Pilot plants and fermentation laboratories harvest cells from several litres of broth at a time. With small bottles they need many runs, and each transfer risks spills. They need a four-place swinging-bucket rotor with a windshield, for an existing floor-standing centrifuge, with four covered sample cups that can be filled, carried and poured without taking the lid off.

Samples weigh up to 1.2 g/ml. Runs take place at 2 to 40 °C. Everything that touches the sample is washed in mild detergent and autoclaved at 121 °C; the rest is wiped with ethanol.

The centrifuge fixes these faces:
- **Drive hub:** a cone narrowing from 52 to 40 mm over 30 mm, then plain, just under 75 mm high in all. Its toothed top takes two 6 mm drive pins on a 28 mm circle and has an M16 x 1.5 thread. The machine comes with an 8 mm tommy bar.
- **Windshield lid:** domed, with 50 mm clear above the rim out to 230 mm radius; it slips over a round rim 552 mm across, 153 mm above the hub's foot, and is centred by a 9 mm pin on the axis.

The maker builds laboratory centrifuges in small series. Special tooling must pay for itself within three years.

| Need | Target or limit |
|---|---|
| Output | 300 rotors a year |
| Sample | at least 2 L in each cup |
| Greatest field in the sample, 5,000 rpm | at least 6,500 x g |
| Diameter, to fit the chamber | at most 630 mm |
| Mass lifted onto the hub, buckets off | at most 25 kg |
| One full cup, carried in one hand | at most 4 kg |
| Force to close or open a cup | at most 60 N |
| Life at top speed, fully loaded | at least 5,000 runs |
| Works cost, complete with cups | at most €6,000 |

---

**What the speed does to two litres**

At 5,000 rpm the rotor turns at 523.6 rad/s, so 6,500 x g needs the bottom of the sample at least 233 mm from the axis. I allow 5.4 kg for a bucket with its full cup, centred 187 mm out. It pulls 5.4 x 0.187 x 523.6² = 277 kN. Everything else follows from that force, and from the room inside a 552 mm rim.

**Fitting four cups round one hub**

A round cup is the plain choice. The width between the arms allows a mouth of about 137 mm, which has only three quarters of the area of the oval I can fit, so with room for the pivots taken out of it, it would hold about 1.7 L. I make the mouth oval, 177.8 x 137.2 mm, with the long side pointing at the hub at rest. At speed that side stands upright, where the lid's dome leaves height to spare: on its way up the cover's flange reaches 142 + 105 − 206 = 41 mm above the rim, under the lid's 50 mm.

The pivots also need width. I dent both long sides of the cup to 50 mm from its centre and put the pivots in the dents. Without dents each bay grows by 18.6 mm a side, and arms and pivots move out by about as much. At the height of the rim, 64 mm above the pivots, the bucket's floor would then reach 155 + 18.6 + √(121² − 64²) = 276 mm, but the rim's inside radius is 273 mm. With dents the pivots sit at 155 mm and the bottom of the sample at 155 + 112.1 = 267 mm.

The cup's floor is curved about the pivot axis, and so is the bucket's, so neither sweeps outside its own radius as it swings. The centre of mass is 32 mm below the pivots. Spin lifts the bucket level and gravity brings it back, with no spring.

**Holding 277 kN between two arms**

Each bucket hangs on two trunnions, 138 kN apiece. Separate pins, one pressed into each end of a bore across the arm, are simpler to make. But neighbouring buckets pull at right angles, so each pin would be drawn out of its hole by 138/√2 = 98 kN, far too much for a press fit. I use one double-ended pin across each arm. The two sideways pulls cancel inside it, and the arm sees 196 kN straight outward, plus about 70 kN from the pin's own 1.6 kg. A 10 mm dowel behind an M12 set screw keeps the trunnions level and takes the end thrust of unlike loads.

The pins are 17-4PH, age-hardened and ground, with 40 mm trunnions blended into the body at R15. I estimate 850 MPa at the trunnion roots against a yield of 1,170 MPa. The 46.05 mm body goes into a 46 mm bore. Warming the yoke by 80 °C opens the bore by about 0.09 mm, so the pin slides in. Between 2 and 40 °C the 0.05 mm grip stays within about 0.01 mm of its value at 20 °C.

The yoke is 7075-T6. Steel would weigh 2.8 times as much, and its arms would pull on themselves in proportion. The necks between the bays are 23.3 mm wide and 76 mm high: 196,000 / (23.3 x 76) = 111 MPa from the buckets, and about 200 MPa by estimate with the mass of pin and arm. The pivots lie 2 mm above the middle of the arm's height, so the pull of buckets and pin adds only about 24 MPa of bending.

The buckets are 7075-T6 too, with walls of about 6 mm. Pockets open downwards, so a bucket drops onto its pins and lifts off without tools. The trunnion bears on 12 mm of each seat: 138,000 / (40 x 12) = 288 MPa. Beyond the seat the pocket's mouth is rounded at R12, to keep the load off its edge and clear the pin's blend.

**Where the cost limit bites**

Milled from solid, a yoke 437 mm across and 125 mm high starts as 53 kg of 7075. Forged as a star it starts as a 200 mm billet 195 mm long, 17 kg, and is then milled all over. The buckets, 1,200 a year, are forged by backward extrusion, with 2° of draft; only rims and pockets are milled. Both sets of dies save metal and cutter time on every rotor.

The windshield is spun from 3 mm 5052-H32. Press tools for a 568 mm bowl would be hard to pay back at 300 a year. Its wall carries a hoop stress of 2,680 x 148² = 59 MPa. The centre rises to meet the yoke's underside and takes four screws; four brackets cut from stock angle tie the wall to the arms.

**Getting on and off the hub**

The yoke centres on the cone, and two pins carry the torque. In the model the hole's taper is still 0.3° a side wider than the hub's and would touch only at its narrow end; it must be cut to match. A knob with a long M16 stem clamps it through a washer and a screwed-in collar. A cross hole in the knob takes the tommy bar; both are nominally 8 mm, so the hole needs a sliding fit. The drive pins stand out 18 mm and the stem only 16.5 mm, so if the pins perch on the hub's teeth the thread cannot start, and the user notices. A short thread at the collar's foot keeps the undone knob on the rotor. Knob, collar and guide pin are turned stainless steel.

**A cup that closes with one wire**

Cup and cover are injection moulded in PPSU, which stands repeated steam at 121 °C and lets the user see the level. The PEI partition and the silicone gasket and plug stand steam too, and all of them mild detergent; the vent's maker has to confirm both for the vent. The rotor's anodised aluminium and stainless steel can be wiped with ethanol. Screws round the lid would seal well but be slow to use and awkward to clean. I use one sprung clip of 2.4 mm stainless wire. It pivots in a post on the cup's rim, crosses the cover in two grooves and snaps under a catch. The posts stand in the dents, outside the seal. The folding handle hangs from eyes welded to the clip.

The silicone gasket has a thin leaning lip, 4.4 mm high in all in a 3.6 mm gap: 18% squeeze at small force. A spout with a pressed-in silicone plug lets the cup be filled and poured with the cover on, and a hydrophobic vent passes air. At speed the plug is driven inward, so a step and a cross of ribs in the spout support it. A moulded partition stills the liquid as the rotor slows.

I buy the vents, dowels, drive pins, screws, nuts and washers.

**Putting it together**

1. Warm the yoke and slide in the pivot pins; fit dowels and set screws, then the drive pins.
2. Screw on the windshield from below, then the brackets.
3. Fit collar, washer, knob and guide pin; balance.
4. Hang four buckets matched by mass.
5. Weld loop and eyes to each clip with the handle in place. Fit partition, gasket, cover, vent and plug to each cup, and spring the clip into its post.
6. Lower in the cups.

**Against the brief**

| Target | Verdict |
|---|---|
| 300 a year | the forging dies and moulds are chosen for it; payback not costed, to be worked out from tool and part prices before the tools are ordered |
| 2 L a cup | about 2.2 L to the brim with the partition, by estimate, less what the wider dents take; to be checked by filling |
| 6,500 x g | met by radius: 523.6² x 0.267 / 9.81 = 7,460 x g, but not usable until buckets and necks are fit for 5,000 rpm |
| 630 mm | met: 568 mm |
| 25 kg on the hub | about 20 kg by estimate, before the necks are deepened; to be weighed |
| 4 kg full cup | met: 2.25 L x 1.2 + about 0.6 = 3.3 kg |
| 60 N latch | not met: I estimate 22 to 55 N to close and 37 to 50 N to open, but 53 to 82 N if the loop is pulled straight up. The catch needs a shallower lip, sized and tested so that it still holds a carried cup |
| 5,000 runs | not met: the buckets aren't yet fit for top speed. I estimate 7,000 to 23,000 runs to a crack in one as it is; with thicker metal beside the pockets, the life is to be tested |
| €6,000 | not costed; served by the forgings, spun windshield, stock angle and moulded cups. Every part and the assembly must be priced before release |

The buckets have the least reserve: about 450 MPa beside the pockets, by estimate, against a yield near 480 MPa. That is the price of fitting the pivots inside the oval, but it is too little against a burst: wider dents in the cup, with cover and gasket to match, must make room for thicker metal beside the pockets. How much has to be worked out; it costs sample room and adds to the pull. A cyclic spin test must set the stated life. Top speed holds only for four like loads. Two full cups beside two empty ones bend the necks, and I expect to limit that case to about 4,300 rpm. Nothing on the rotor enforces that, so the necks must be made deeper, above and below alike, until they bear it at 5,000 rpm; depth, added mass and the load on the dowels have to be worked out. The closest swinging gaps are only about 1.5 mm to the yoke and 3.6 mm to the windshield, which I expect to shrink to about 2 mm at speed, so each rotor gets a slow swing by hand before it is spun. That shows only the gaps at rest; those at speed have to be measured in the spin test. The latch force depends on the clip's bends to within half a degree; first samples will set them.

**Buckets and necks not yet fit for 5,000 rpm**

The model that follows doesn't yet have the changes to buckets, necks, catch and the drive hole's taper, nor the cup's wider dents with cover and gasket to match. Buckets and necks hold up its release, since either could fly apart; the catch holds up only the cup's mould, and the taper only the milling of the yoke.

design.py (build123d, millimetres) builds the pieces and their assembly, and ends with product, the parts list, where each made piece names the folder of its shop programs. Its other words: bodies: what moves as one, the first standing still; joins: how the copies of a body hold; joints: a tree, each at 0 in the pose drawn; flexible: thin and springy; stops: copies that meet at the end of a range; order: each copy with the way it comes from, and how far; show: about six seconds of the product at work; stands: false if it is held, hung or bolted down; mounted: what a wall, door or bench holds; spins: how it spins; hosted: borne by the machine named in part_of; bends: pressed aside as the other moves; part_of: the larger machine; carries: the load of its use; yearly: how many are made in a year; spec: the ratings, loads, sizes and flows of such a product. Part 1 of 2:

FILE: design.py
"""Four-place swinging-bucket centrifuge rotor with windshield, 4 x 2.25 L, 5000 rpm."""
from functools import cache
from math import asin, cos, degrees, hypot, radians, sin, sqrt, tan

from build123d import *


# Stations. What swings is built about its pivot: X along the cup, Y the pivot axis, the catch at -Y.
PIVOT_R, PIVOT_Z = 155, 142
STATIONS = (270, 180, 90, 0)
ARMS = (45, 135, 225, 315)

# Windshield, outside sizes
SHIELD_R, SHIELD_H, SHIELD_T, BELLY_R = 284, 206, 3, 106
RIM_R, RIM_CHAMFER, STEP_Z, STEP_BEND = 276, 0.5, 173, 8
CENTRE_HOLE, CENTRE_R, CENTRE_Z, FOOT_R, FOOT_BEND = 54, 50, 50, 105, 60  # raised centre
WALL_SCREWS_Z, M4_CLEAR, M4_HEAD, M6_CLEAR = (141, 157), 4.5, 9, 6.6

# Yoke
YOKE_R, YOKE_TOP, YOKE_BOTTOM, YOKE_ROUND = 218.5, 178, CENTRE_Z + SHIELD_T, 2
BAY_HALF, BAY_SKEW, BAY_R, BAY_CORNER = 80, 16.5, 66, 25
NOTCH_APEX, NOTCH_ANGLE, NOTCH_R, NOTCH_ROUND, LEDGE_Z = 186, 19, 90, 6, 130
LEDGE_CHAMFER, LEDGE_ARC = 0.5, 34
BEVEL_X, BEVEL_SKEW, BEVEL_SLOPE = 172, 18, 44
HUB_R, ARM_FROM, ARM_Z, ARM_BLEND, ARM_HEEL = 50, 75, 102, 60, 6  # the arms lie evenly about the pivots, so that their pull doesn't bend the necks
# Drive hole for the centrifuge's own hub: cone, pilot and two pins. Pins that perch on the hub keep the stem out of its thread
DRIVE_MOUTH, DRIVE_CHAMFER, DRIVE_D, DRIVE_CONE, DRIVE_ROOF = 52, 0.8, 40, 30, 128
DRIVE_PIN_D, DRIVE_PIN_HOLE, DRIVE_PIN_L, DRIVE_PIN_R, DRIVE_PIN_IN = 6, 5.98, 30, 14, 12
HUB_SCREW_R, LEDGE_SCREW_R, LEDGE_SCREW_Y, M6_TAP, M6_DRILL = 38, 210, 23, 15, 19
STEM_CLEAR, COLLAR_TAP, COLLAR_DRILL = 17, 30, 33

# Double-ended pivot pin: it lies across an arm, and a trunnion stands off each end at 45 degrees
PIN_BORE, PIN_GRIP, PIN_R = 46, 0.05, 160  # a press fit; the yoke is warmed to 100 C for it
TRUNNION_D, TRUNNION_TIP, TRUNNION_L, TRUNNION_CHAMFER, TRUNNION_BLEND = 40, 58, 28.5, 1, 15
# A dowel sets its trunnions level and takes the end thrust of unlike loads. Dowel and set screw slant up from under the arm's end
DOWEL_D, DOWEL_L, DOWEL_SLANT = 10, 28, 40
GRUB_D, GRUB_CORE, GRUB_L, GRUB_FACE, GRUB_TAP, GRUB_DRILL, GRUB_SPOT, SPOT_DEPTH = 12, 10.2, 12, 51, 15, 18, 14, 20
DOWEL_TIP = GRUB_FACE - GRUB_L - DOWEL_L
DOWEL_WAY = Rot(0, 90 + DOWEL_SLANT, 0)

# Bracket
BRACKET_W, BRACKET_T, BRACKET_TOP, BRACKET_IN, BRACKET_CORNER = 62, 4, 168, 203, 5
FOOT_CORNER = 8  # clears the notch as the bracket goes in under the windshield's step

# Tie-down
COLLAR_AF, COLLAR_H, FLANGE_D, FLANGE_T, COLLAR_TURN, HEX_CORNER, HEX_BLEND = 38, 20, 52, 3, 45, 1, 2
SPIGOT_D, SPIGOT_L, RELIEF_D, RELIEF_W, COLLAR_BORE, KEEPER_L = 24, 27, 21.6, 3, 17, 8
WASHER_T = 3
KNOB_D, KNOB_H, KNOB_CROWN, KNOB_CHAMFER, KNOB_TURN = 37, 42, 2, 3, 22
BAR_HOLE, BAR_Z = 8, 27
STEM_D, PITCH, SHANK_D, SHANK_L, NECK_D, THREAD_L, TURNS = 16, 1.5, COLLAR_BORE - 0.1, 23, 13, 20, 11  # M16 x 1.5 into the drive hub
CENTRE_DEPTH = 3  # for the lathe's tailstock
KNOB_Z = YOKE_TOP + COLLAR_H + WASHER_T
STEM_L = KNOB_Z - DRIVE_ROOF + TURNS * PITCH
GUIDE_D, GUIDE_H, STUD_D, STUD_L = 9, 42, 6, 8

# Cup. Outlines are given by how far they are grown from its mouth.
MOUTH_L, MOUTH_W, END_R = 177.8, 137.2, 64
DENT_Y, DENT_HALF, DENT_ANGLE, DENT_ROOT, DENT_BLEND = 50, 22, 48, 10, 16
CUP_H, CUP_WALL, CUP_DRAFT, CUP_FLOOR = 157.7, 3, 2, -114.5  # 2.29 L to the brim; 167 high over its posts and 204 closed
BOTTOM_R, BOTTOM_HALF, BILGE_R, BOTTOM_BLEND = 115.1, 4, 71, 9
RIM_Z, LIP, LIP_T, LIP_ROOT = CUP_FLOOR + CUP_H, 4.5, 3.5, 1
POST_L, HINGE_T, HINGE_H, PRONG_HOLE, PRONG_DEPTH = 23, 5, 8, 2.6, 9
CATCH_T, CATCH_H, CATCH_LIP, CATCH_LEAD = 3.6, 9.5, 1.5, 0.6
CATCH_GRIP, CATCH_SLOPE = 0.3, 35  # the latched bar is sprung against the post, under a lip whose underside rises outward
SLOT_W, SLOT_RIB, SLOT_DEPTH, SLOT_TOP, SLOT_END = 5.6, 1.4, 5, 33, -90
PARTITION_T, PARTITION_PLAY, PARTITION_PORT = 3, 0.6, 12

# Bucket
BUCKET_GROW, BUCKET_TOP, BUCKET_R, BUCKET_DRAFT, BUCKET_EDGE = 9.5, 36.5, 121, CUP_DRAFT, 2
BUCKET_HALF, BUCKET_BILGE, BUCKET_BLEND = 10, 70, 17.5
CUP_PLAY, PIN_PLAY, END_PLAY = 0.6, 0.15, 0.5
POCKET_SEAT, POCKET_ROUND = TRUNNION_L - TRUNNION_BLEND, 12  # the pocket's rounded mouth keeps the load off its edge and clears the trunnion's blend
DIMPLE_D, DIMPLE_DEPTH = 7, 0.5  # room for the stub of the cup's sprue

# Gasket and cover
GASKET_GAP, GASKET_T, GASKET_GRIP, GASKET_PROUD = 3.6, 2.4, 0.6, 0.5
SEAL_ROOT, SEAL_W, SEAL_H, SEAL_LEAN = 3.7, 1.1, 2, 35  # the gasket's lip
SEAT_Z = RIM_Z + GASKET_GAP
COVER_WALL, FLANGE_H, DOME_R, DOME_TOP, SHOULDER_R, SHOULDER_LEAN = 2.5, 2, 254, 75.5, 18, 8
CORNER_R = COVER_WALL / 2  # inside, where the dents meet the dome
FLANGE_CHAMFER = 0.9  # keeps the flange clear of the yoke as it swings
SKIRT_GAP, SKIRT_T, SKIRT_Z = 1, 2.2, RIM_Z - 5
RIB_T, RIB_H, RIB_X, RIB_END_X, RIB_Y = 1.2, 14, 38, -55, 20
SPOUT_BACK, SPOUT_L, SPOUT_W, SPOUT_R, SPOUT_CORNER, SPOUT_WALL = 52, 34, 56, 23, 9, 3
SPOUT_X, SPOUT_Z, SPOUT_SLOPE, NECK_Z, NECK_T = SPOUT_BACK + SPOUT_L / 2, 61.7, 27, SEAT_Z - 1.5, 1.5
TROUGH_X, TROUGH_R, TROUGH_W, TROUGH_ARC, TROUGH_Z, TROUGH_SLOPE = 58, 31, 14, 180, 58, 22
VENT_D, VENT_L, VENT_TAPER, VENT_GRIP, VENT_BOSS = 7, 6, 0.2, 0.1, 11
VENT_NECK, VENT_NECK_L, VENT_BARB = 5, 2, 0.3
PLUG_FLANGE, PLUG_ROUND, DISH_RIM, DISH_W, DISH_DEPTH, DISH_BLEND = 1.5, 0.8, 2.8, 5, 2.5, 4
FIN_R, FIN_H, FIN_TIP, FIN_TAPER, FIN_BLEND = 17, 4.5, 1.5, 8, 3
PLUG_L, PLUG_PLAY, PLUG_BAND, PLUG_GRIP = 4.5, 0.2, 1.6, 0.4  # a band under the flange seals
STEP_DEPTH, STEP_W, STEP_T, CROSS_T = PLUG_L + 0.3, 3, 2, 1.8  # a step and a cross of ribs in the spout bear the plug at speed

# Clip and handle, of hard-drawn wire
WIRE, WIRE_BEND, CLIP_X, CLIP_Y, CLIP_Z, PRONG_X = 2.4, 3.6, 20, 64, 47.5, 4
GROOVE_DEPTH, GROOVE_FLOOR = 0.6, 1.4
ARCH_R, CLIP_PRESS = 300, 0.3  # the arches are flatter than the dome and are sprung on its crown
LOOP_Z, LOOP_TILT, LOOP_ANGLE, LOOP_BEND, LOOP_R = 62.5, 40, 48, 6, 12
EYE_D, EYE_T, EYE_HOLE, EYE_Z, EYE_FOOT = 16, 1.2, 2.8, 81.5, 6.8
HANDLE_L, HANDLE_W, HANDLE_BEND, HANDLE_SEAM = 88, 32, 4, 0.2
DOME_CENTRE = DOME_TOP - DOME_R
GROOVE_R = sqrt(DOME_R**2 - CLIP_X**2) - GROOVE_DEPTH
ARCH_CENTRE = DOME_CENTRE + GROOVE_R + WIRE / 2 - CLIP_PRESS - ARCH_R

ON_FLOOR = (Align.CENTER, Align.CENTER, Align.MIN)
HANGING = (Align.CENTER, Align.CENTER, Align.MAX)
FAR = 300
SPOUT_RIM = Plane((SPOUT_X, 0, SPOUT_Z), x_dir=(0, 1, 0), z_dir=(sin(radians(SPOUT_SLOPE)), 0, cos(radians(SPOUT_SLOPE))))


def slope(angle):
    return tan(radians(angle))


def drafted(outline, z0, z1, angle=0):
    """The outline at z0, drawn to z1 and narrowing by the angle."""
    with BuildPart() as body:
        extrude(Pos(0, 0, z0) * outline, abs(z1 - z0), dir=(0, 0, z1 - z0))
        if angle:
            draft(body.faces() - body.faces().filter_by(Axis.Z), Plane((0, 0, z0), z_dir=(0, 0, z1 - z0)), angle)
    return body.part


def wire_along(path):
    with BuildPart() as wire:
        with BuildSketch(Plane(path @ 0, z_dir=path % 0)):
            Circle(WIRE / 2)
        sweep(path=path)
    return wire.part


# Windshield and yoke

def shield_profile():
    """The outside of the sheet, from the centre hole to the rim."""
    step = SHIELD_R - RIM_R
    with BuildLine() as profile:
        FilletPolyline((CENTRE_HOLE / 2, CENTRE_Z), (CENTRE_R, CENTRE_Z), (FOOT_R, 0), (SHIELD_R, 0), (SHIELD_R, STEP_Z),
                       (RIM_R, STEP_Z + step), (RIM_R, SHIELD_H), radius=[STEP_BEND, FOOT_BEND, BELLY_R, STEP_BEND + SHIELD_T, STEP_BEND])
    return profile.wire()


def on_wall(arm, z, r):
    """A place on the windshield's wall, its Z pointing outward."""
    return Rot(0, 0, arm) * Pos(r, 0, z) * Rot(0, 90, 0)


HUB_SCREWS = [Rot(0, 0, arm) * Pos(HUB_SCREW_R, 0, CENTRE_Z) * Rot(180, 0, 0) for arm in ARMS]
LEDGE_SCREWS = [Rot(0, 0, arm) * Pos(LEDGE_SCREW_R, side * LEDGE_SCREW_Y, LEDGE_Z) for arm in ARMS for side in (-1, 1)]
WALL_SCREWS = [on_wall(arm, z, SHIELD_R) for arm in ARMS for z in WALL_SCREWS_Z]
PIVOT_PINS = [Rot(0, 0, arm) * Pos(PIN_R, 0, PIVOT_Z) * Rot(90, 0, 0) for arm in ARMS]
GRUBS = [Rot(0, 0, arm) * Pos(PIN_R, 0, PIVOT_Z) * DOWEL_WAY * Pos(0, 0, GRUB_FACE) for arm in ARMS]
DRIVE_PINS = [Rot(0, 0, arm) * Pos(DRIVE_PIN_R, 0, DRIVE_ROOF) * Rot(180, 0, 0) for arm in ARMS[::2]]


def make_windshield():
    with BuildPart() as shield:
        with BuildSketch(Plane.XZ):
            with BuildLine():
                add(shield_profile())
                offset(amount=SHIELD_T, side=Side.LEFT)
            make_face()
        revolve(axis=Axis.Z)
        chamfer(shield.edges().group_by(Axis.Z)[-1], RIM_CHAMFER)
        with Locations(*HUB_SCREWS):
            Hole(M6_CLEAR / 2, 2 * SHIELD_T)
        with Locations(*WALL_SCREWS):
            CounterSinkHole(M4_CLEAR / 2, M4_HEAD / 2, 2 * SHIELD_T, 90)
    return shield.part


# Corners (x, y, radius) of a bucket's bay and of the notch in an arm, both along +X
BAY = [(FAR, BAY_HALF, 0), (BAY_HALF + BAY_SKEW, BAY_HALF, BAY_CORNER), (BAY_SKEW, 0, BAY_R),
       (BAY_HALF + BAY_SKEW, -BAY_HALF, BAY_CORNER), (FAR, -BAY_HALF, 0)]
NOTCH = [(NOTCH_APEX + 100 * slope(NOTCH_ANGLE), 100, 0), (NOTCH_APEX, 0, NOTCH_R),
         (NOTCH_APEX + 100 * slope(NOTCH_ANGLE), -100, 0), (FAR, -100, 0), (FAR, 100, 0)]


def rounded(corners):
    with BuildSketch() as shape:
        Polygon(*[c[:2] for c in corners], align=None)
        for x, y, r in corners:
            if r:
                fillet(shape.vertices().sort_by_distance((x, y, 0))[0], r)
    return shape.sketch


def leaning(origin, heading, tilt):
    """A plane whose normal leans from +Z toward the heading."""
    return Plane(origin, z_dir=Vector(sin(radians(tilt)), 0, cos(radians(tilt))).rotate(Axis.Z, heading))


BEVELS = [leaning(Vector(BEVEL_X, side * BAY_HALF, YOKE_TOP).rotate(Axis.Z, a), a + side * BEVEL_SKEW, BEVEL_SLOPE) for a in STATIONS for side in (-1, 1)]
# Half section (r, z, radius)
YOKE = [(0, YOKE_BOTTOM, 0), (HUB_R, YOKE_BOTTOM, 0), (ARM_FROM, ARM_Z, ARM_BLEND), (YOKE_R, ARM_Z, ARM_HEEL), (YOKE_R, YOKE_TOP, 0), (0, YOKE_TOP, 0)]


def make_yoke():
    bay, notch = drafted(rounded(BAY), 0, FAR), drafted(rounded(NOTCH), LEDGE_Z, FAR)
    section = Plane.XZ * rounded(YOKE)
    with BuildPart() as yoke:
        revolve(section, axis=Axis.Z)
        for arm in ARMS:
            add(notch, rotation=(0, 0, arm), mode=Mode.SUBTRACT)
        fillet(yoke.edges().group_by(Axis.Z)[-1].filter_by(lambda e: hypot(e.center().X, e.center().Y) < YOKE_R - 1), NOTCH_ROUND)
        for a in STATIONS:
            add(bay, rotation=(0, 0, a), mode=Mode.SUBTRACT)
        for plane in BEVELS:
            split(bisect_by=plane, keep=Keep.BOTTOM)
        fillet(yoke.edges() - yoke.edges().filter_by_position(Axis.Z, LEDGE_Z - 0.1, LEDGE_Z + 0.1), YOKE_ROUND)
        with BuildSketch(*[Plane.XZ.rotated((0, 0, arm - LEDGE_ARC / 2)) for arm in ARMS]), Locations((YOKE_R, LEDGE_Z)):
            Polygon((-2 * LEDGE_CHAMFER, LEDGE_CHAMFER), (LEDGE_CHAMFER, -2 * LEDGE_CHAMFER), (LEDGE_CHAMFER, LEDGE_CHAMFER), align=None)
        revolve(axis=Axis.Z, revolution_arc=LEDGE_ARC, mode=Mode.SUBTRACT)
        with BuildSketch(Plane.XZ):
            Polygon((0, YOKE_BOTTOM), (DRIVE_MOUTH / 2 + DRIVE_CHAMFER, YOKE_BOTTOM), (DRIVE_MOUTH / 2, YOKE_BOTTOM + DRIVE_CHAMFER),
                    (DRIVE_D / 2, YOKE_BOTTOM + DRIVE_CONE), (DRIVE_D / 2, DRIVE_ROOF),
                    (STEM_CLEAR / 2, DRIVE_ROOF), (STEM_CLEAR / 2, YOKE_TOP), (0, YOKE_TOP), align=None)
        revolve(axis=Axis.Z, mode=Mode.SUBTRACT)
        with Locations(*PIVOT_PINS):
            Cylinder(PIN_BORE / 2, 2 * BAY_HALF, mode=Mode.SUBTRACT)
        with Locations(*GRUBS):
            Cylinder(GRUB_SPOT / 2, SPOT_DEPTH, align=ON_FLOOR, mode=Mode.SUBTRACT)
            Cylinder(GRUB_D / 2, GRUB_TAP, align=HANGING, mode=Mode.SUBTRACT)  # M12
            Cylinder(GRUB_CORE / 2, GRUB_DRILL, align=HANGING, mode=Mode.SUBTRACT)
            Cylinder(DOWEL_D / 2, GRUB_L + DOWEL_L, align=HANGING, mode=Mode.SUBTRACT)
        with Locations(*DRIVE_PINS):
            Hole(DRIVE_PIN_HOLE / 2, DRIVE_PIN_IN)
        with Locations(*LEDGE_SCREWS, *[place * Pos(0, 0, -SHIELD_T) for place in HUB_SCREWS]):
            Cylinder(3, M6_TAP, align=HANGING, mode=Mode.SUBTRACT)  # M6
            Cylinder(2.5, M6_DRILL, align=HANGING, mode=Mode.SUBTRACT)
        with Locations((0, 0, YOKE_TOP)):
            Hole(SPIGOT_D / 2, COLLAR_TAP)  # M24 x 1.5
            Hole((SPIGOT_D - PITCH) / 2, COLLAR_DRILL)
    return yoke.part


# The root of one trunnion in the pin's own frame: Z along the pin, X outward, Y up
ROOT_Y = TRUNNION_TIP + TRUNNION_L
TRUNNION_ROOT = Vector((PIVOT_R + ROOT_Y) / sqrt(2) - PIN_R, 0, (PIVOT_R - ROOT_Y) / sqrt(2))
DOWEL_SEAT = Rot(-90, 0, 0) * DOWEL_WAY * Pos(0, 0, DOWEL_TIP)
PIN_HALF = TRUNNION_ROOT.Z + (TRUNNION_L + TRUNNION_D / 2) / sqrt(2)


def make_pivot_pin():
    root = Plane(TRUNNION_ROOT, z_dir=(-1, 0, 1))
    with BuildPart() as pin:
        with Locations(root):
            Cylinder(PIN_HALF, PIN_HALF, align=HANGING)
            Cylinder(TRUNNION_D / 2, TRUNNION_L, align=ON_FLOOR)
        fillet(pin.faces().filter_by(root).sort_by(Axis.Z)[1].inner_wires().edges(), TRUNNION_BLEND)
        chamfer(pin.faces().filter_by(root).sort_by(Axis.Z)[-1].edges(), TRUNNION_CHAMFER)
        Cylinder((PIN_BORE + PIN_GRIP) / 2, PIN_HALF, align=ON_FLOOR, mode=Mode.INTERSECT)
        mirror(about=Plane.XY)
        with Locations(DOWEL_SEAT):
            Cylinder(DOWEL_D / 2, DOWEL_L, align=ON_FLOOR, mode=Mode.SUBTRACT)
    return pin.part


WALL_R = SHIELD_R - SHIELD_T
BRACKET_L, BRACKET_H = WALL_R - BRACKET_IN, BRACKET_TOP - LEDGE_Z
FOOT_HOLES = [(WALL_R - LEDGE_SCREW_R, side * LEDGE_SCREW_Y) for side in (-1, 1)]


def make_bracket():
    """Ties the windshield's wall to an arm. X runs inward from its heel; its back is curved to the wall."""
    with BuildPart() as bracket:
        with BuildSketch(Plane.YZ) as upright:
            Rectangle(BRACKET_W, BRACKET_H, align=(Align.CENTER, Align.MIN))
            fillet(upright.vertices().group_by(Axis.Y)[-1], BRACKET_CORNER)
            with Locations(*[(0, z - LEDGE_Z) for z in WALL_SCREWS_Z]):
                Circle(M4_CLEAR / 2, mode=Mode.SUBTRACT)
        extrude(amount=BRACKET_T)
        with BuildSketch() as foot:
            Rectangle(BRACKET_L, BRACKET_W, align=(Align.MIN, Align.CENTER))
            fillet(foot.vertices().group_by(Axis.X)[-1], FOOT_CORNER)
            with Locations(*FOOT_HOLES):
                Circle(M6_CLEAR / 2, mode=Mode.SUBTRACT)
        extrude(amount=BRACKET_T)
        with Locations((WALL_R, 0)):
            Cylinder(WALL_R, BRACKET_H, align=ON_FLOOR, mode=Mode.INTERSECT)
    return bracket.part


# Tie-down

def make_collar():
    """M24 x 1.5 into the yoke. The knob's stem is screwed through the short M16 x 1.5 at its foot, and is then captive."""
    with BuildPart() as collar:
        Cylinder(FLANGE_D / 2, FLANGE_T, align=ON_FLOOR)
        chamfer(collar.edges().sort_by(Axis.Z)[-1], 1)
        with BuildSketch(Plane.XY.offset(FLANGE_T)) as hexagon:
            RegularPolygon(COLLAR_AF / 2, 6, major_radius=False)
            fillet(hexagon.vertices(), HEX_CORNER)
        extrude(amount=COLLAR_H - FLANGE_T)
        fillet(collar.edges(Select.LAST).group_by(Axis.Z)[0], HEX_BLEND)
        Cylinder(RELIEF_D / 2, RELIEF_W, align=HANGING)
        with Locations((0, 0, -RELIEF_W)):
            Cylinder(SPIGOT_D / 2, SPIGOT_L - RELIEF_W, align=HANGING)
        chamfer(collar.edges().sort_by(Axis.Z)[0], 1)
        with Locations((0, 0, COLLAR_H)):
            CounterBoreHole(STEM_D / 2, COLLAR_BORE / 2, COLLAR_H + SPIGOT_L - KEEPER_L)
    return collar.part


# Half section (r, z) from the stem's tip to the top
KNOB = [(STEM_D / 2 - 1, -STEM_L), (STEM_D / 2, 1 - STEM_L), (STEM_D / 2, THREAD_L - STEM_L), (NECK_D / 2, THREAD_L - STEM_L + 3),
        (NECK_D / 2, -SHANK_L - 2), (SHANK_D / 2, -SHANK_L), (SHANK_D / 2, 0), (KNOB_D / 2 - KNOB_CHAMFER, 0), (KNOB_D / 2, KNOB_CHAMFER),
        (KNOB_D / 2, KNOB_H - KNOB_CROWN - 1), (KNOB_D / 2 - 1, KNOB_H - KNOB_CROWN), (GUIDE_D / 2 + 1, KNOB_H)]


def make_knob():
    with BuildPart() as knob:
        with BuildSketch(Plane.XZ):
            Polygon((0, CENTRE_DEPTH - STEM_L), (CENTRE_DEPTH * slope(30), -STEM_L), *KNOB, (0, KNOB_H), align=None)
        revolve(axis=Axis.Z)
        with Locations((0, 0, KNOB_H)):
            Hole(STUD_D / 2, STUD_L + 2)  # M6
            Hole(2.5, KNOB_H - BAR_Z)
        with Locations(Plane.YZ * Pos(0, BAR_Z)):
            Hole(BAR_HOLE / 2)  # takes a tommy bar
    return knob.part


def make_guide_pin():
    """Centres the lid that closes the windshield for a run. The lid is off"""
    with BuildPart() as pin:
        Cylinder(GUIDE_D / 2, GUIDE_H - GUIDE_D / 2, align=ON_FLOOR)
        with Locations((0, 0, GUIDE_H - GUIDE_D / 2)):
            Sphere(GUIDE_D / 2)
        Cylinder(STUD_D / 2 - 0.75, 2, align=HANGING)  # thread relief
        with Locations((0, 0, -2)):
            Cylinder(STUD_D / 2, STUD_L - 2, align=HANGING)
        chamfer(pin.edges().sort_by(Axis.Z)[0], 0.7)
    return pin.part


# Cup and bucket

@cache
def oval(grow=0):
    """The mouth without its dents: four arcs."""
    x, rise = MOUTH_L / 2 - END_R, MOUTH_W / 2 - END_R
    y = (x**2 - rise**2) / (2 * rise)
    joint = Vector(x, 0) + Vector(x, y).normalized() * (END_R + grow)
    with BuildSketch() as shape:
        with BuildLine():
            for s in (1, -1):
                ThreePointArc((s * joint.X, -s * joint.Y), (s * (MOUTH_L / 2 + grow), 0), s * joint)
                ThreePointArc(s * joint, (0, s * (MOUTH_W / 2 + grow)), (-s * joint.X, s * joint.Y))
        make_face()
    return shape.sketch


@cache
def dented(grow=0):
    """The mouth with the two dents that leave room for the bucket's pockets."""
    floor = DENT_Y + grow
    root = DENT_HALF - grow * slope(DENT_ANGLE / 2)
    with BuildSketch() as shape:
        add(oval(grow))
        for s in (1, -1):
            Polygon((-root, s * floor), (root, s * floor), (root + 40, s * (floor + 40 * slope(DENT_ANGLE))),
                    (-root - 40, s * (floor + 40 * slope(DENT_ANGLE))), align=None, mode=Mode.SUBTRACT)
        fillet(shape.vertices().sort_by(lambda v: abs(v.X))[4:8], DENT_BLEND + grow)
        fillet(shape.vertices().sort_by(lambda v: abs(v.X))[:4], DENT_ROOT - grow)
    return shape.sketch


def tub(outline, top, angle, radius, half, bilge, blend):
    """A drafted wall that blends into a bottom curved about the pivot."""
    with BuildPart() as bottom:
        with BuildSketch(Plane.YZ):
            RectangleRounded(2 * (half + bilge), 2 * radius, bilge)
            split(bisect_by=Plane.XZ, keep=Keep.BOTTOM)
        revolve(axis=Axis.Y)
        with Locations((0, 0, -30)):
            Box(FAR, FAR, FAR, align=ON_FLOOR)
    with BuildPart() as body:
        add(drafted(outline, top, -radius - 1, angle))
        add(bottom.part, mode=Mode.INTERSECT)
        walls = [e for f in body.faces() if f.bounding_box().max.Z > 0 for e in f.edges()]
        fillet([e for e in walls if e.bounding_box().max.Z < -30], blend)
    return body.part


def cup_shape(grow):
    """The cup's inside, grown all round."""
    return tub(dented(grow), RIM_Z, CUP_DRAFT, BOTTOM_R - CUP_WALL + grow, BOTTOM_HALF, BILGE_R - CUP_WALL + grow, BOTTOM_BLEND + grow)


def cup_outside():
    with BuildPart() as cup:
        add(cup_shape(CUP_WALL))
        split(bisect_by=Plane.XY.offset(CUP_FLOOR))
        add(drafted(oval(LIP), RIM_Z, RIM_Z - LIP_T, CUP_DRAFT))
        fillet(cup.faces().filter_by(Axis.Z).sort_by(Axis.Z)[1].inner_wires().edges(), LIP_ROOT)
    return cup.part


def cup_room():
    """The inside, with two ribs at each end that guide the partition."""
    with BuildSketch() as rib:
        Rectangle(2 * SLOT_DEPTH, SLOT_RIB)
    guide = drafted(rib.sketch, SLOT_TOP, SLOT_END, -0.5)
    with BuildPart() as room:
        add(cup_shape(0))
        with GridLocations(MOUTH_L, SLOT_W + SLOT_RIB, 2, 2):
            add(guide, mode=Mode.SUBTRACT)
    return room.part


CATCH_FACE, CATCH_ROOT = WIRE / 2 - CLIP_Y - CATCH_GRIP, CLIP_Z + WIRE / 2 * slope(45 - CATCH_SLOPE / 2)
CATCH_Z = CATCH_ROOT + CATCH_LIP * slope(CATCH_SLOPE)


def cup_posts():
    with BuildPart() as posts:
        with BuildSketch(Plane.YZ):  # the clip's bar rides down the ramp and snaps under the lip; a pull on the finger loop cams it out again
            Polygon((CATCH_FACE + CATCH_T, RIM_Z), (CATCH_FACE + CATCH_T - 0.2, RIM_Z + CATCH_H), (CATCH_FACE + CATCH_LEAD, RIM_Z + CATCH_H),
                    (CATCH_FACE - CATCH_LIP, CATCH_Z + 0.6), (CATCH_FACE - CATCH_LIP, CATCH_Z), (CATCH_FACE, CATCH_ROOT), (CATCH_FACE, RIM_Z), align=None)
        extrude(amount=POST_L, both=True)
        with BuildSketch(Plane.XY.offset(RIM_Z)), Locations((0, -CLIP_Y)):
            Rectangle(POST_L, POST_L)
        extrude(amount=CATCH_H, taper=1, mode=Mode.INTERSECT)
        with BuildSketch(Plane.XY.offset(RIM_Z)), Locations((0, CLIP_Y)):
            Rectangle(POST_L, HINGE_T)
        extrude(amount=HINGE_H, taper=1)
        fillet(posts.edges(Select.LAST).filter_by(Axis.X).group_by(Axis.Z)[-1], 2)
        with Locations(*[Pos(s * POST_L / 2, CLIP_Y, CLIP_Z) * Rot(0, s * 90, 0) for s in (1, -1)]):
            Hole(PRONG_HOLE / 2, PRONG_DEPTH)
    return posts.part


def make_cup():
    with BuildPart() as cup:
        add(cup_outside())
        add(cup_room(), mode=Mode.SUBTRACT)
        add(cup_posts())
    return cup.part


def make_partition():
    """Stills the liquid while the rotor slows"""
    top, radius = MOUTH_L / 2 - PARTITION_PLAY, BOTTOM_R - CUP_WALL
    low = top - (RIM_Z + radius) * slope(CUP_DRAFT)
    with BuildPart() as plate:
        with BuildSketch(Plane.XZ) as side:
            Polygon((-low, -radius), (low, -radius), (top, RIM_Z), (-top, RIM_Z), align=None)
            Circle(radius, mode=Mode.INTERSECT)
            split(bisect_by=Plane.XZ.offset(-SLOT_TOP))
            fillet(side.vertices().group_by(Axis.Y)[0], BOTTOM_BLEND + 1)
            fillet(side.vertices().group_by(Axis.Y)[-1], 3)
            with Locations((0, -radius)):
                Circle(PARTITION_PORT, mode=Mode.SUBTRACT)
        extrude(amount=PARTITION_T / 2, both=True)
    return plate.part


def bucket_room():
    """The cup has play at its sides, and lies on the curve of its floor."""
    with BuildPart() as room:
        add(Pos(0, 0, CUP_PLAY) * cup_shape(CUP_WALL + CUP_PLAY))
        split(bisect_by=Plane.XY.offset(CUP_FLOOR))
        with Locations((0, 0, CUP_FLOOR)):
            Cone(DIMPLE_D / 2 - 2 * DIMPLE_DEPTH, DIMPLE_D / 2, DIMPLE_DEPTH, align=HANGING)
    return room.part


POCKET_W, POCKET_Y = TRUNNION_D + PIN_PLAY, TRUNNION_TIP - END_PLAY


def bucket_outside():
    with BuildPart() as bucket:
        add(tub(oval(BUCKET_GROW), BUCKET_TOP, BUCKET_DRAFT, BUCKET_R, BUCKET_HALF, BUCKET_BILGE, BUCKET_BLEND))
        fillet(bucket.edges().group_by(Axis.Z)[-1], BUCKET_EDGE)
    return bucket.part


def bucket_pockets():
    """Open below; their closed ends rest on the pins"""
    half, seat = POCKET_W / 2, POCKET_Y + POCKET_SEAT
    mouth = (half + POCKET_ROUND, seat + POCKET_ROUND)
    with BuildSketch() as section:
        with BuildLine():
            Polyline((half, seat), (half, POCKET_Y), (0, POCKET_Y), (0, mouth[1]), mouth)
            RadiusArc((half, seat), mouth, POCKET_ROUND)
        make_face()
    with BuildPart() as pockets:
        revolve(section.sketch, axis=-Axis.Y, revolution_arc=90)
        extrude(section.sketch, FAR / 2, dir=(0, 0, -1))
        mirror(about=Plane.YZ)
        mirror(about=Plane.XZ)
    return Pos(0, 0, -PIN_PLAY / 2) * pockets.part


def make_bucket():
    with BuildPart() as bucket:
        add(bucket_outside())
        add(bucket_room(), mode=Mode.SUBTRACT)
        add(bucket_pockets(), mode=Mode.SUBTRACT)
    return bucket.part


# Cover

def make_gasket():
    """Stretched over the cover's skirt. The clip bends its lip on the cup's rim; at speed the cover's weight presses it flat."""
    root, tip = SEAT_Z - GASKET_T, SEAT_Z - GASKET_T - SEAL_H
    with BuildPart() as gasket:
        with BuildSketch(Plane.XY.offset(SEAT_Z)):
            add(dented(LIP + GASKET_PROUD))
            add(dented(-SKIRT_GAP - GASKET_GRIP), mode=Mode.SUBTRACT)
        extrude(amount=-GASKET_T)
        add(drafted(dented(SEAL_ROOT), root, tip, SEAL_LEAN) - drafted(dented(SEAL_ROOT - SEAL_W), root, tip, SEAL_LEAN))
    return gasket.part


def dee(grow=0):
    """The outline of the spout."""
    with BuildSketch() as shape:
        with Locations((SPOUT_X, 0)):
            Rectangle(SPOUT_L + 2 * grow, SPOUT_W + 2 * grow)
        fillet(shape.vertices().group_by(Axis.X)[-1], SPOUT_R + grow)
        fillet(shape.vertices().group_by(Axis.X)[0], SPOUT_CORNER + grow)
    return shape.sketch


def cut_at(body, height, keep):
    """What lies above or below a plane parallel to the spout's rim."""
    with BuildPart() as rest:
        add(body)
        split(bisect_by=SPOUT_RIM.offset(height), keep=keep)
    return rest.part


def dome(wall):
    base = SEAT_Z - 5
    with BuildPart() as body:
        add(drafted(oval(2 - wall), base, DOME_TOP + 1, SHOULDER_LEAN))
        with Locations((0, 0, DOME_CENTRE)):
            Sphere(DOME_R - wall, rotation=(90, 90, 0), mode=Mode.INTERSECT)
        fillet(body.faces().filter_by(GeomType.SPHERE)[0].edges(), SHOULDER_R - wall)
    return body.part


def dented_dome(body, wall, radius):
    """The dome within the dented wall, rounded where the two meet."""
    with BuildPart() as shape:
        add(body)
        add(wall, mode=Mode.INTERSECT)
        fillet([e for e in shape.edges() if all(s.shell().distance_to(e @ 0.5) < 0.001 for s in (body, wall)) and e.center().Z > SEAT_Z], radius)
    return shape.part


def trough(wall):
    """The drip trough round the spout."""
    with BuildSketch() as shape:
        SlotArc(Edge.make_circle(TROUGH_R, Plane((TROUGH_X, 0, 0)), -TROUGH_ARC / 2, TROUGH_ARC / 2), TROUGH_W + 2 * wall)
    with BuildPart() as channel:
        add(drafted(shape.sketch, DOME_TOP, SKIRT_Z, 2))
        split(bisect_by=leaning((SPOUT_X, 0, TROUGH_Z), 0, TROUGH_SLOPE).offset(-wall))
    return channel.part


def cover_outside():
    crown = dented_dome(dome(0), drafted(dented(-0.3), SEAT_Z, DOME_TOP + 1, 2), CORNER_R + COVER_WALL)
    with BuildPart() as grooves:
        with BuildSketch(Plane.XZ), Locations(*[(s * CLIP_X, DOME_CENTRE + GROOVE_R) for s in (1, -1)]):
            Polygon((-GROOVE_FLOOR / 2, 0), (GROOVE_FLOOR / 2, 0), (GROOVE_FLOOR / 2 + 2, 2), (-GROOVE_FLOOR / 2 - 2, 2), align=None)
        revolve(axis=Axis((0, 0, DOME_CENTRE), (1, 0, 0)))
    with BuildPart() as flange:
        add(drafted(dented(LIP), SEAT_Z, SEAT_Z + FLANGE_H))
        chamfer(flange.edges().group_by(Axis.Z)[-1], FLANGE_CHAMFER)
    with BuildPart() as cover:
        add(crown)
        add(trough(0), mode=Mode.SUBTRACT)
        add(grooves.part, mode=Mode.SUBTRACT)
        add(cut_at(drafted(dee(0.3), SEAT_Z, DOME_TOP, 1), 0, Keep.BOTTOM))
        add(cut_at(drafted(dee(0.3), SEAT_Z, DOME_TOP), 0, Keep.TOP), mode=Mode.SUBTRACT)
        add(flange.part)
        add(drafted(dented(-SKIRT_GAP), SEAT_Z, SKIRT_Z, 1))
    return cover.part


def cover_room():
    """The inside, with its ribs, the spout's neck and the vent's boss."""
    inside = drafted(dented(-SKIRT_GAP - SKIRT_T), SKIRT_Z, DOME_TOP, 1)
    crown = dented_dome(dome(COVER_WALL) + drafted(oval(), SKIRT_Z, SEAT_Z), inside, CORNER_R)
    with BuildSketch() as grid:
        Rectangle(MOUTH_L, RIB_T)
        with GridLocations(RIB_X, 0, 3, 1):
            Rectangle(RIB_T, MOUTH_W)
        with Locations((RIB_END_X, 0)):
            Rectangle(RIB_T, 2 * RIB_Y)
        with GridLocations(RIB_X + MOUTH_L / 2, 2 * RIB_Y, 2, 2):
            Rectangle(MOUTH_L / 2 - RIB_X, RIB_T)
    with BuildPart() as ribs:
        add(drafted(grid.sketch, SEAT_Z, DOME_TOP, -0.5))
        with Locations((0, 0, DOME_CENTRE)):
            Sphere(DOME_R - COVER_WALL - RIB_H, rotation=(90, 90, 0), mode=Mode.SUBTRACT)
    with BuildPart() as room:
        add(crown)
        add(trough(COVER_WALL), mode=Mode.SUBTRACT)
        add(cut_at(drafted(dee(NECK_T - SPOUT_WALL), NECK_Z, DOME_TOP, -1), -STEP_DEPTH - STEP_T, Keep.TOP), mode=Mode.SUBTRACT)
        add(drafted(dee(NECK_T - SPOUT_WALL - STEP_W), NECK_Z, DOME_TOP, -1), mode=Mode.SUBTRACT)
        with Locations((0, 0, DOME_TOP)):
            Cone(VENT_BOSS / 2, VENT_BOSS / 2 + 0.3, COVER_WALL + RIB_H + 0.5, align=HANGING, mode=Mode.SUBTRACT)
        add(ribs.part, mode=Mode.SUBTRACT)
        with Locations((0, 0, DOME_TOP - VENT_L - VENT_NECK_L)):
            Cone(VENT_D / 2 - VENT_TAPER, VENT_D / 2 - 2 * VENT_TAPER, RIB_H, align=HANGING)
    return room.part


def cover_holes():
    with BuildSketch() as cross, Locations((SPOUT_X, 0)):
        Rectangle(SPOUT_L, CROSS_T)
        Rectangle(CROSS_T, SPOUT_W)
    with BuildPart() as holes:
        add(drafted(dee(-SPOUT_WALL - STEP_W), DOME_TOP, NECK_Z, 1))
        add(drafted(cross.sketch, NECK_Z, DOME_TOP, 0.5), mode=Mode.SUBTRACT)
        add(cut_at(drafted(dee(-SPOUT_WALL), DOME_TOP, NECK_Z, 1), -STEP_DEPTH, Keep.TOP))
        with Locations((0, 0, DOME_TOP)):
            Cone(VENT_D / 2 - VENT_TAPER, VENT_D / 2, VENT_L, align=HANGING)
            Cylinder(VENT_NECK / 2, VENT_L + VENT_NECK_L, align=HANGING)
    return holes.part


def make_cover():
    with BuildPart() as cover:
        add(cover_outside())
        add(cover_room(), mode=Mode.SUBTRACT)
        add(cover_holes(), mode=Mode.SUBTRACT)
    return cover.part


def plug_layer(grow, low, high, angle=0):
    return cut_at(cut_at(drafted(dee(grow), DOME_TOP, NECK_Z, angle), high, Keep.BOTTOM), low, Keep.TOP)


def plug_section(grow, height):
    return plug_layer(grow, height - 1, height).faces().filter_by(SPOUT_RIM).sort_by(Axis.Z)[-1]


def plug_stem():
    with BuildPart() as stem:
        for grow, depth in ((PLUG_GRIP, PLUG_BAND), (-PLUG_PLAY, PLUG_L)):
            add(plug_layer(grow - SPOUT_WALL, -depth, 0, 1))
            chamfer(stem.faces().filter_by(SPOUT_RIM).sort_by(Axis.Z)[0].edges(), 0.5)
    return stem.part


def plug_fin():
    """The arched rib that the plug is pulled by."""
    tip = Vector(FIN_R - FIN_TIP, 0) + Vector(0, FIN_TIP).rotate(Axis.Z, -FIN_TAPER)
    root = tip.Y + tip.X * slope(FIN_TAPER)
    with BuildPart() as disc:
        with BuildSketch():
            with BuildLine():
                Polyline(tip, (0, root), (0, -root), (tip.X, -tip.Y))
                RadiusArc(tip, (tip.X, -tip.Y), FIN_TIP)
            make_face()
        revolve(axis=Axis.Y)
    centre = Vector(SPOUT_X, 0, SPOUT_Z + PLUG_FLANGE) + SPOUT_RIM.z_dir * (FIN_H - FIN_R)
    return cut_at(Pos(centre) * Rot(0, 90, 0) * disc.part, PLUG_FLANGE - DISH_DEPTH - 0.5, Keep.TOP)


def make_plug():
    dish = [plug_section(-DISH_RIM, PLUG_FLANGE), plug_section(-DISH_RIM - DISH_W, PLUG_FLANGE - DISH_DEPTH)]
    with BuildPart() as plug:
        add(plug_stem())
        add(plug_layer(0, 0, PLUG_FLANGE))
        loft(dish, mode=Mode.SUBTRACT)
        floor, _, rim = plug.faces().filter_by(SPOUT_RIM).sort_by(Axis((0, 0, 0), SPOUT_RIM.z_dir))[-3:]
        fillet(floor.edges() + rim.inner_wires().edges(), DISH_BLEND)
        fillet(plug.faces().filter_by(SPOUT_RIM).sort_by(Axis((0, 0, 0), SPOUT_RIM.z_dir))[-1].outer_wire().edges(), PLUG_ROUND)
        dished, fin = plug.part, plug_fin()
        add(fin)
        fillet(new_edges(dished, fin, combined=plug.part), FIN_BLEND)
    return plug.part


# Wire work

ARCH_ANGLE = degrees(asin((CLIP_Y - WIRE_BEND) / (ARCH_R - WIRE_BEND)))
LEG_TOP = ARCH_CENTRE + (ARCH_R - WIRE_BEND) * cos(radians(ARCH_ANGLE))


def make_clip():
    with BuildLine() as path:
        for x in (CLIP_X, -CLIP_X):
            FilletPolyline((x * PRONG_X / CLIP_X, CLIP_Y, CLIP_Z), (x, CLIP_Y, CLIP_Z), (x, CLIP_Y, LEG_TOP), radius=WIRE_BEND)
            crest = [(x, s * ARCH_R * sin(radians(ARCH_ANGLE)), ARCH_CENTRE + ARCH_R * cos(radians(ARCH_ANGLE))) for s in (1, -1)]
            ThreePointArc(crest[0], (x, 0, ARCH_CENTRE + ARCH_R), crest[1])
            for s, end in zip((1, -1), crest):
                TangentArc((x, s * CLIP_Y, LEG_TOP), end, tangent=(0, 0, 1))
        FilletPolyline((CLIP_X, -CLIP_Y, LEG_TOP), (CLIP_X, -CLIP_Y, CLIP_Z), (-CLIP_X, -CLIP_Y, CLIP_Z), (-CLIP_X, -CLIP_Y, LEG_TOP), radius=WIRE_BEND)
    return wire_along(path.wire())


LOOP_HALF = CLIP_X - WIRE / 2
LOOP_END = LOOP_HALF - (LOOP_BEND + LOOP_R) * sin(radians(LOOP_ANGLE))


def make_finger_loop():
    with BuildLine() as path:
        end = Line((-LOOP_HALF, 0), (LOOP_END - LOOP_HALF, 0))
        for radius, angle in ((LOOP_BEND, -LOOP_ANGLE), (LOOP_R, 2 * LOOP_ANGLE), (LOOP_BEND, -LOOP_ANGLE)):
            end = JernArc(end @ 1, end % 1, radius, angle)
        Line(end @ 1, (LOOP_HALF, 0))
    return wire_along(path.wire())


def make_eye():
    with BuildPart() as eye:
        with BuildSketch():
            Circle(EYE_D / 2)
            split(bisect_by=Plane.XZ.offset(EYE_FOOT), keep=Keep.BOTTOM)
            Circle(EYE_HOLE / 2, mode=Mode.SUBTRACT)
        extrude(amount=EYE_T)
    return eye.part


def make_handle():
    """Its ends are butt-welded between the eyes; the weld is drawn as a gap"""
    x = HANDLE_L / 2
    with BuildLine() as path:
        FilletPolyline((HANDLE_SEAM / 2, 0), (x, 0), (x, HANDLE_W), (-x, HANDLE_W), (-x, 0), (-HANDLE_SEAM / 2, 0), radius=HANDLE_BEND)
    return wire_along(path.wire())


# Bought parts

def make_vent():
    """Air passes through its porous core, which is drawn solid"""
    with BuildPart() as vent:
        Cone(VENT_D / 2 + VENT_GRIP - VENT_TAPER, VENT_D / 2 + VENT_GRIP, VENT_L, align=ON_FLOOR)
        Cylinder(VENT_NECK / 2 - 0.1, VENT_NECK_L + 0.2, align=HANGING)
        with Locations((0, 0, -VENT_NECK_L - 0.2)):
            Cone(VENT_NECK / 2 - VENT_BARB, VENT_NECK / 2 + VENT_BARB, 1.5, align=HANGING)
        Box(1, VENT_D, VENT_L, align=HANGING, mode=Mode.SUBTRACT)
    return vent.part


def make_dowel(d, length):
    with BuildPart() as pin:
        Cylinder(d / 2, length, align=ON_FLOOR)
        chamfer(pin.edges().filter_by(GeomType.CIRCLE), d / 10)
    return pin.part


def hex_socket(top, af, depth):
    with BuildSketch() as socket:
        RegularPolygon(af / 2, 6, major_radius=False)
    return drafted(socket.sketch, top, top - depth)


def make_button_screw():
    socket = hex_socket(3.3, 4, 2.1)
    with BuildPart() as screw:
        with BuildSketch(Plane.XZ):
            with BuildLine():
                Polyline((2.1, 3.3), (0, 3.3), (0, -16), (2.4, -16), (3, -15.4), (3, 0), (5.25, 0), (5.25, 0.5))
                RadiusArc((2.1, 3.3), (5.25, 0.5), 6)
            make_face()
        revolve(axis=Axis.Z)
        add(socket, mode=Mode.SUBTRACT)
    return screw.part


def make_set_screw():
    with BuildPart() as screw:
        Cylinder(GRUB_D / 2, GRUB_L, align=HANGING)
        chamfer(screw.edges().filter_by(GeomType.CIRCLE), 1)
        add(hex_socket(0, 6, 4.8), mode=Mode.SUBTRACT)
    return screw.part


def make_wall_screw():
    socket = hex_socket(0, 2.5, 1.7)
    with BuildPart() as screw:
        with BuildSketch(Plane.XZ):
            Polygon((0, 0), (0, -12), (1.6, -12), (2, -11.6), (2, -2.48), (4.48, 0), align=None)
        revolve(axis=Axis.Z)
        add(socket, mode=Mode.SUBTRACT)
    return screw.part


def make_dome_nut():
    with BuildPart() as nut:
        with BuildSketch():
            RegularPolygon(3.5, 6, major_radius=False)
        extrude(amount=3.2)
        Cylinder(3.3, 8, align=ON_FLOOR)
        fillet(nut.edges().sort_by(Axis.Z)[-1], 3.2)
        Hole(2, 4.8)
    return nut.part


def make_washer(bore, outside, thick):
    with BuildPart() as washer:
        Cylinder(outside / 2, thick, align=ON_FLOOR)
        Hole(bore / 2)
    return washer.part

# Places. A cup fits its bucket, and a cover its cup, either way round; a handle folds to either side.
BUCKETS = [Rot(0, 0, a) * Pos(PIVOT_R, 0, PIVOT_Z) for a in STATIONS]
CUPS = [place * Rot(0, 0, turn) for place, turn in zip(BUCKETS, (0, 180, 180, 0))]
FOLDS = (-1, 1, 1, -1)
REST_R, EYE_R = ARCH_R + WIRE, EYE_Z - ARCH_CENTRE
DROOP = degrees(asin((EYE_R**2 + HANDLE_W**2 - REST_R**2) / (2 * EYE_R * HANDLE_W)))  # the handle lies on the clip
HANDLES = [cup * Pos(0, 0, EYE_Z) * Rot(90 - fold * (90 + DROOP), 0, 0) for cup, fold in zip(CUPS, FOLDS)]
EYES = [cup * Pos(s * (CLIP_X + WIRE / 2), 0, EYE_Z) * Rot(90, s * 90, 0) for cup in CUPS for s in (1, -1)]
NUT_SEATS = [on_wall(arm, z, WALL_R - BRACKET_T) * Rot(180, 0, 0) for arm in ARMS for z in WALL_SCREWS_Z]

if __name__ == "__main__":
    pivot_pin, bracket, bucket = make_pivot_pin(), make_bracket(), make_bucket()
    drive_pin, dowel, set_screw = make_dowel(DRIVE_PIN_D, DRIVE_PIN_L), make_dowel(DOWEL_D, DOWEL_L), make_set_screw()
    button_screw, wall_screw, washer, dome_nut = make_button_screw(), make_wall_screw(), make_washer(4.3, 9, 0.8), make_dome_nut()
    cup, partition, gasket, cover, plug, vent = make_cup(), make_partition(), make_gasket(), make_cover(), make_plug(), make_vent()
    clip, finger_loop, eye, handle = make_clip(), make_finger_loop(), make_eye(), make_handle()
    assembly = Compound(children=[
        Location() * make_yoke(),  # Yoke-1
        Location() * make_windshield(),  # Windshield-1
        *[place * pivot_pin for place in PIVOT_PINS],  # Pivot pin
        *[place * Pos(0, 0, -GRUB_L - DOWEL_L) * dowel for place in GRUBS],  # Dowel
        *[place * set_screw for place in GRUBS],  # Set screw
        *[place * Pos(0, 0, -DRIVE_PIN_IN) * drive_pin for place in DRIVE_PINS],  # Drive pin
        *[Rot(0, 0, arm + 180) * Pos(-WALL_R, 0, LEDGE_Z) * bracket for arm in ARMS],  # Bracket
        *[place * Pos(0, 0, BRACKET_T) * button_screw for place in LEDGE_SCREWS],  # Bracket screw
        *[place * button_screw for place in HUB_SCREWS],  # Hub screw
        *[place * wall_screw for place in WALL_SCREWS],  # Wall screw
        *[place * washer for place in NUT_SEATS],  # Washer
        *[place * Pos(0, 0, 0.8) * dome_nut for place in NUT_SEATS],  # Dome nut
        Pos(0, 0, YOKE_TOP) * Rot(0, 0, COLLAR_TURN) * make_collar(),  # Collar-1
        Pos(0, 0, YOKE_TOP + COLLAR_H) * make_washer(17, 30, WASHER_T),  # Thrust washer-1
        Pos(0, 0, KNOB_Z) * Rot(0, 0, KNOB_TURN) * make_knob(),  # Knob-1
        Pos(0, 0, KNOB_Z + KNOB_H) * make_guide_pin(),  # Guide pin-1
        *[place * bucket for place in BUCKETS],  # Bucket
        *[place * cup for place in CUPS],  # Cup
        *[place * partition for place in CUPS],  # Partition
        *[place * gasket for place in BUCKETS],  # Gasket
        *[place * cover for place in BUCKETS],  # Cover
        *[place * plug for place in BUCKETS],  # Plug
        *[place * Pos(0, 0, DOME_TOP - VENT_L) * vent for place in BUCKETS],  # Vent filter
        *[place * clip for place in CUPS],  # Clip
        *[place * Pos(0, -CLIP_Y, LOOP_Z) * Rot(LOOP_TILT, 0, 0) * finger_loop for place in CUPS],  # Finger loop
        *[place * eye for place in EYES],  # Eye
        *[place * handle for place in HANDLES],  # Handle
    ])

PLACES = range(1, 5)
UP, DOWN = [0, 0, 1], [0, 0, -1]
CLIP_OPEN, LIFT, COVER_LIFT, PLUG_LIFT = 112, 180, 15, 12


def copies(name, count):
    return [f"{name}-{i + 1}" for i in range(count)]


def point(place, *xyz):
    return list((place * Pos(*xyz)).position)


def way(place, *xyz):
    return list((place * Pos(*xyz)).position - place.position)


def pair(name, n):
    return [f"{name}-{2 * n - 1}", f"{name}-{2 * n}"]


def thread(male, d, pitch, z0, z1):
    return {"male": male, "d": d, "pitch": pitch, "from": [0, 0, z0], "to": [0, 0, z1]}


def station_bodies(n):
    return {f"bucket {n}": [f"Bucket-{n}"], f"cup {n}": [f"Cup-{n}", f"Partition-{n}"],
            f"cover {n}": [f"Cover-{n}", f"Gasket-{n}", f"Vent filter-{n}"], f"plug {n}": [f"Plug-{n}"],
            f"clip {n}": [f"Clip-{n}", f"Finger loop-{n}", *pair("Eye", n)], f"handle {n}": [f"Handle-{n}"]}


def station_joints(n):
    bucket, cup, fold = BUCKETS[n - 1], CUPS[n - 1], FOLDS[n - 1]
    return [
        # No stop: gravity and spin set both ends. By hand a bucket tips 8 degrees back, and on past level
        {"name": f"bucket {n}", "type": "turn-slide", "on": "rotor", "moves": f"bucket {n}", "at": point(bucket, 0, 0, 0), "axis": UP,
         "about": way(bucket, 0, -1, 0), "range": {"turn": [0, 90], "slide": [0, LIFT]}, "comes_out": True, "holds_by": "load"},
        {"name": f"cup {n}", "type": "slide", "on": f"bucket {n}", "moves": f"cup {n}", "at": point(cup, 0, 0, 0), "axis": UP, "range": [0, LIFT], "comes_out": True},
        {"name": f"clip {n}", "type": "hinge", "on": f"cup {n}", "moves": f"clip {n}", "at": point(cup, 0, CLIP_Y, CLIP_Z), "axis": way(cup, -1, 0, 0),
         "range": [0, CLIP_OPEN], "holds_by": [f"Clip-{n}", f"Cup-{n}"]},
        {"name": f"handle {n}", "type": "hinge", "on": f"clip {n}", "moves": f"handle {n}", "at": point(cup, 0, 0, EYE_Z), "axis": way(cup, fold, 0, 0),
         "range": [0, 180 + 2 * DROOP], "slack": True, "holds_by": "hand"},
        # Latched, the clip holds the cover down; unlatched, it lies by its weight
        {"name": f"cover {n}", "type": "slide", "on": f"cup {n}", "moves": f"cover {n}", "at": point(cup, 0, 0, SEAT_Z), "axis": UP, "range": [0, COVER_LIFT],
         "comes_out": True, "holds_by": "hand", "after": {f"clip {n}": CLIP_OPEN}},
        {"name": f"plug {n}", "type": "slide", "on": f"cover {n}", "moves": f"plug {n}", "at": point(bucket, SPOUT_X, 0, SPOUT_Z), "axis": UP, "range": [0, PLUG_LIFT],
         "comes_out": True, "holds_by": [f"Plug-{n}", f"Cover-{n}"]},
    ]


def station_order(n):
    cup = CUPS[n - 1]
    return [
        {"put": [f"Bucket-{n}"], "from": UP, "travel": LIFT},
        {"group": f"clip {n}", "steps": [
            {"put": [f"Handle-{n}"]},
            {"put": pair("Eye", n), "along": f"Handle-{n}"},
            {"put": [f"Clip-{n}"], "from": DOWN, "travel": 20},
            {"put": [f"Finger loop-{n}"], "from": way(cup, 0, -1, 0), "travel": 20}]},
        {"group": f"cover {n}", "steps": [
            {"put": [f"Cover-{n}"]},
            {"put": [f"Gasket-{n}"], "from": DOWN, "travel": 15},
            {"put": [f"Vent filter-{n}", f"Plug-{n}"], "from": UP, "travel": 20}]},
        {"group": f"cup {n}", "steps": [
            {"put": [f"Cup-{n}"]},
            {"put": [f"Partition-{n}"], "from": UP, "travel": LIFT},
            {"put": [f"@cover {n}"], "from": UP, "travel": 20},
            {"put": [f"@clip {n}"], "from": UP, "travel": 40}]},  # its prongs are sprung apart and into the hinge post
        {"put": [f"@cup {n}"], "from": UP, "travel": LIFT},
    ]


def act(name, joint, grip, at, hold, by, curve):
    return {"act": name, "joint": joint, "from": curve[0][0], "to": curve[-1][0], "grip": grip, "at": at, "hold": hold, "by": by, "curve": curve, "source": "worked"}


# Routine work, at the first station, with an empty cup
STATION, LOOSE = BUCKETS[0], 360 * TURNS
KNOB_GRIP, RIM_GRIP = [KNOB_D / 2, 0, KNOB_Z + KNOB_H - 7], point(STATION, MOUTH_L / 2 + BUCKET_GROW, 0, BUCKET_TOP - 5)
LOOP_GRIP, FIN_GRIP = point(CUPS[0], 0, -CLIP_Y - 4, LOOP_Z - 4), point(STATION, SPOUT_X + 1, 0, SPOUT_Z + FIN_H - 1)
HANDLE_GRIP, INNER_RIM = point(HANDLES[0], 0, HANDLE_W, 0), point(STATION, BUCKET_EDGE - MOUTH_L / 2 - BUCKET_GROW, 0, BUCKET_TOP)
CATCH, STOPPER = [["Clip-1", "Cup-1"]], [["Plug-1", "Cover-1"]]
LATCH = [*CATCH, ["Clip-1", "Cover-1"]]  # the cover on its gasket resists only the closing
ACTS = [
    act("rotor fix", "tie-down", "Knob-1", KNOB_GRIP, "Yoke-1", [["Knob-1", "Thrust washer-1"], "thread of the drive hub"], [[LOOSE, 30], [30, 60], [15, 1500], [0, 5000]]),
    act("bucket hang", "bucket 1.slide", "Bucket-1", RIM_GRIP, "Yoke-1", [], [[LIFT, -24], [0, -24]]),
    act("tip the bucket", "bucket 1.turn", "Bucket-1", INNER_RIM, "Yoke-1", [["Bucket-1", "Pivot pin-3"], "grease"], [[0, 1], [30, 4], [60, 7], [90, 8]]),
    act("set the cover on", "cover 1", "Cover-1", point(STATION, -MOUTH_L / 2 - LIP, 0, SEAT_Z + 1), "Cup-1", [], [[COVER_LIFT, -1.4], [1, -1.4], [0, 0]]),
    act("lid latch", "clip 1", "Finger loop-1", LOOP_GRIP, "Cup-1", LATCH, [[CLIP_OPEN, 0.1], [3, 0], [1.4, 35], [0.7, 20], [0.2, -12], [0, -8]]),
    act("push cap", "plug 1", "Plug-1", FIN_GRIP, "Cover-1", STOPPER, [[PLUG_LIFT, 0], [PLUG_BAND, 0], [0, 40]]),
    act("raise the handle", "handle 1", "Handle-1", HANDLE_GRIP, "Cup-1", [], [[0, 0.05], [90 + DROOP, 0]]),
    act("lift", "cup 1", "Handle-1", HANDLE_GRIP, "Bucket-1", [], [[0, 6], [LIFT, 6]]),
    act("pull the plug", "plug 1", "Plug-1", FIN_GRIP, "Cover-1", STOPPER, [[0, 25], [PLUG_BAND, 0.1], [PLUG_LIFT, 0.1]]),
    act("open the clip", "clip 1", "Finger loop-1", LOOP_GRIP, "Cup-1", CATCH, [[0, 28], [0.3, 40], [0.7, 0], [1.4, -15], [3, 0.2], [CLIP_OPEN, -0.1]]),
    act("rotor release", "tie-down", "Knob-1", KNOB_GRIP, "Yoke-1", [["Knob-1", "Thrust washer-1"], "thread of the drive hub"], [[0, 4000], [15, 1200], [30, 60], [LOOSE, 30]]),
]
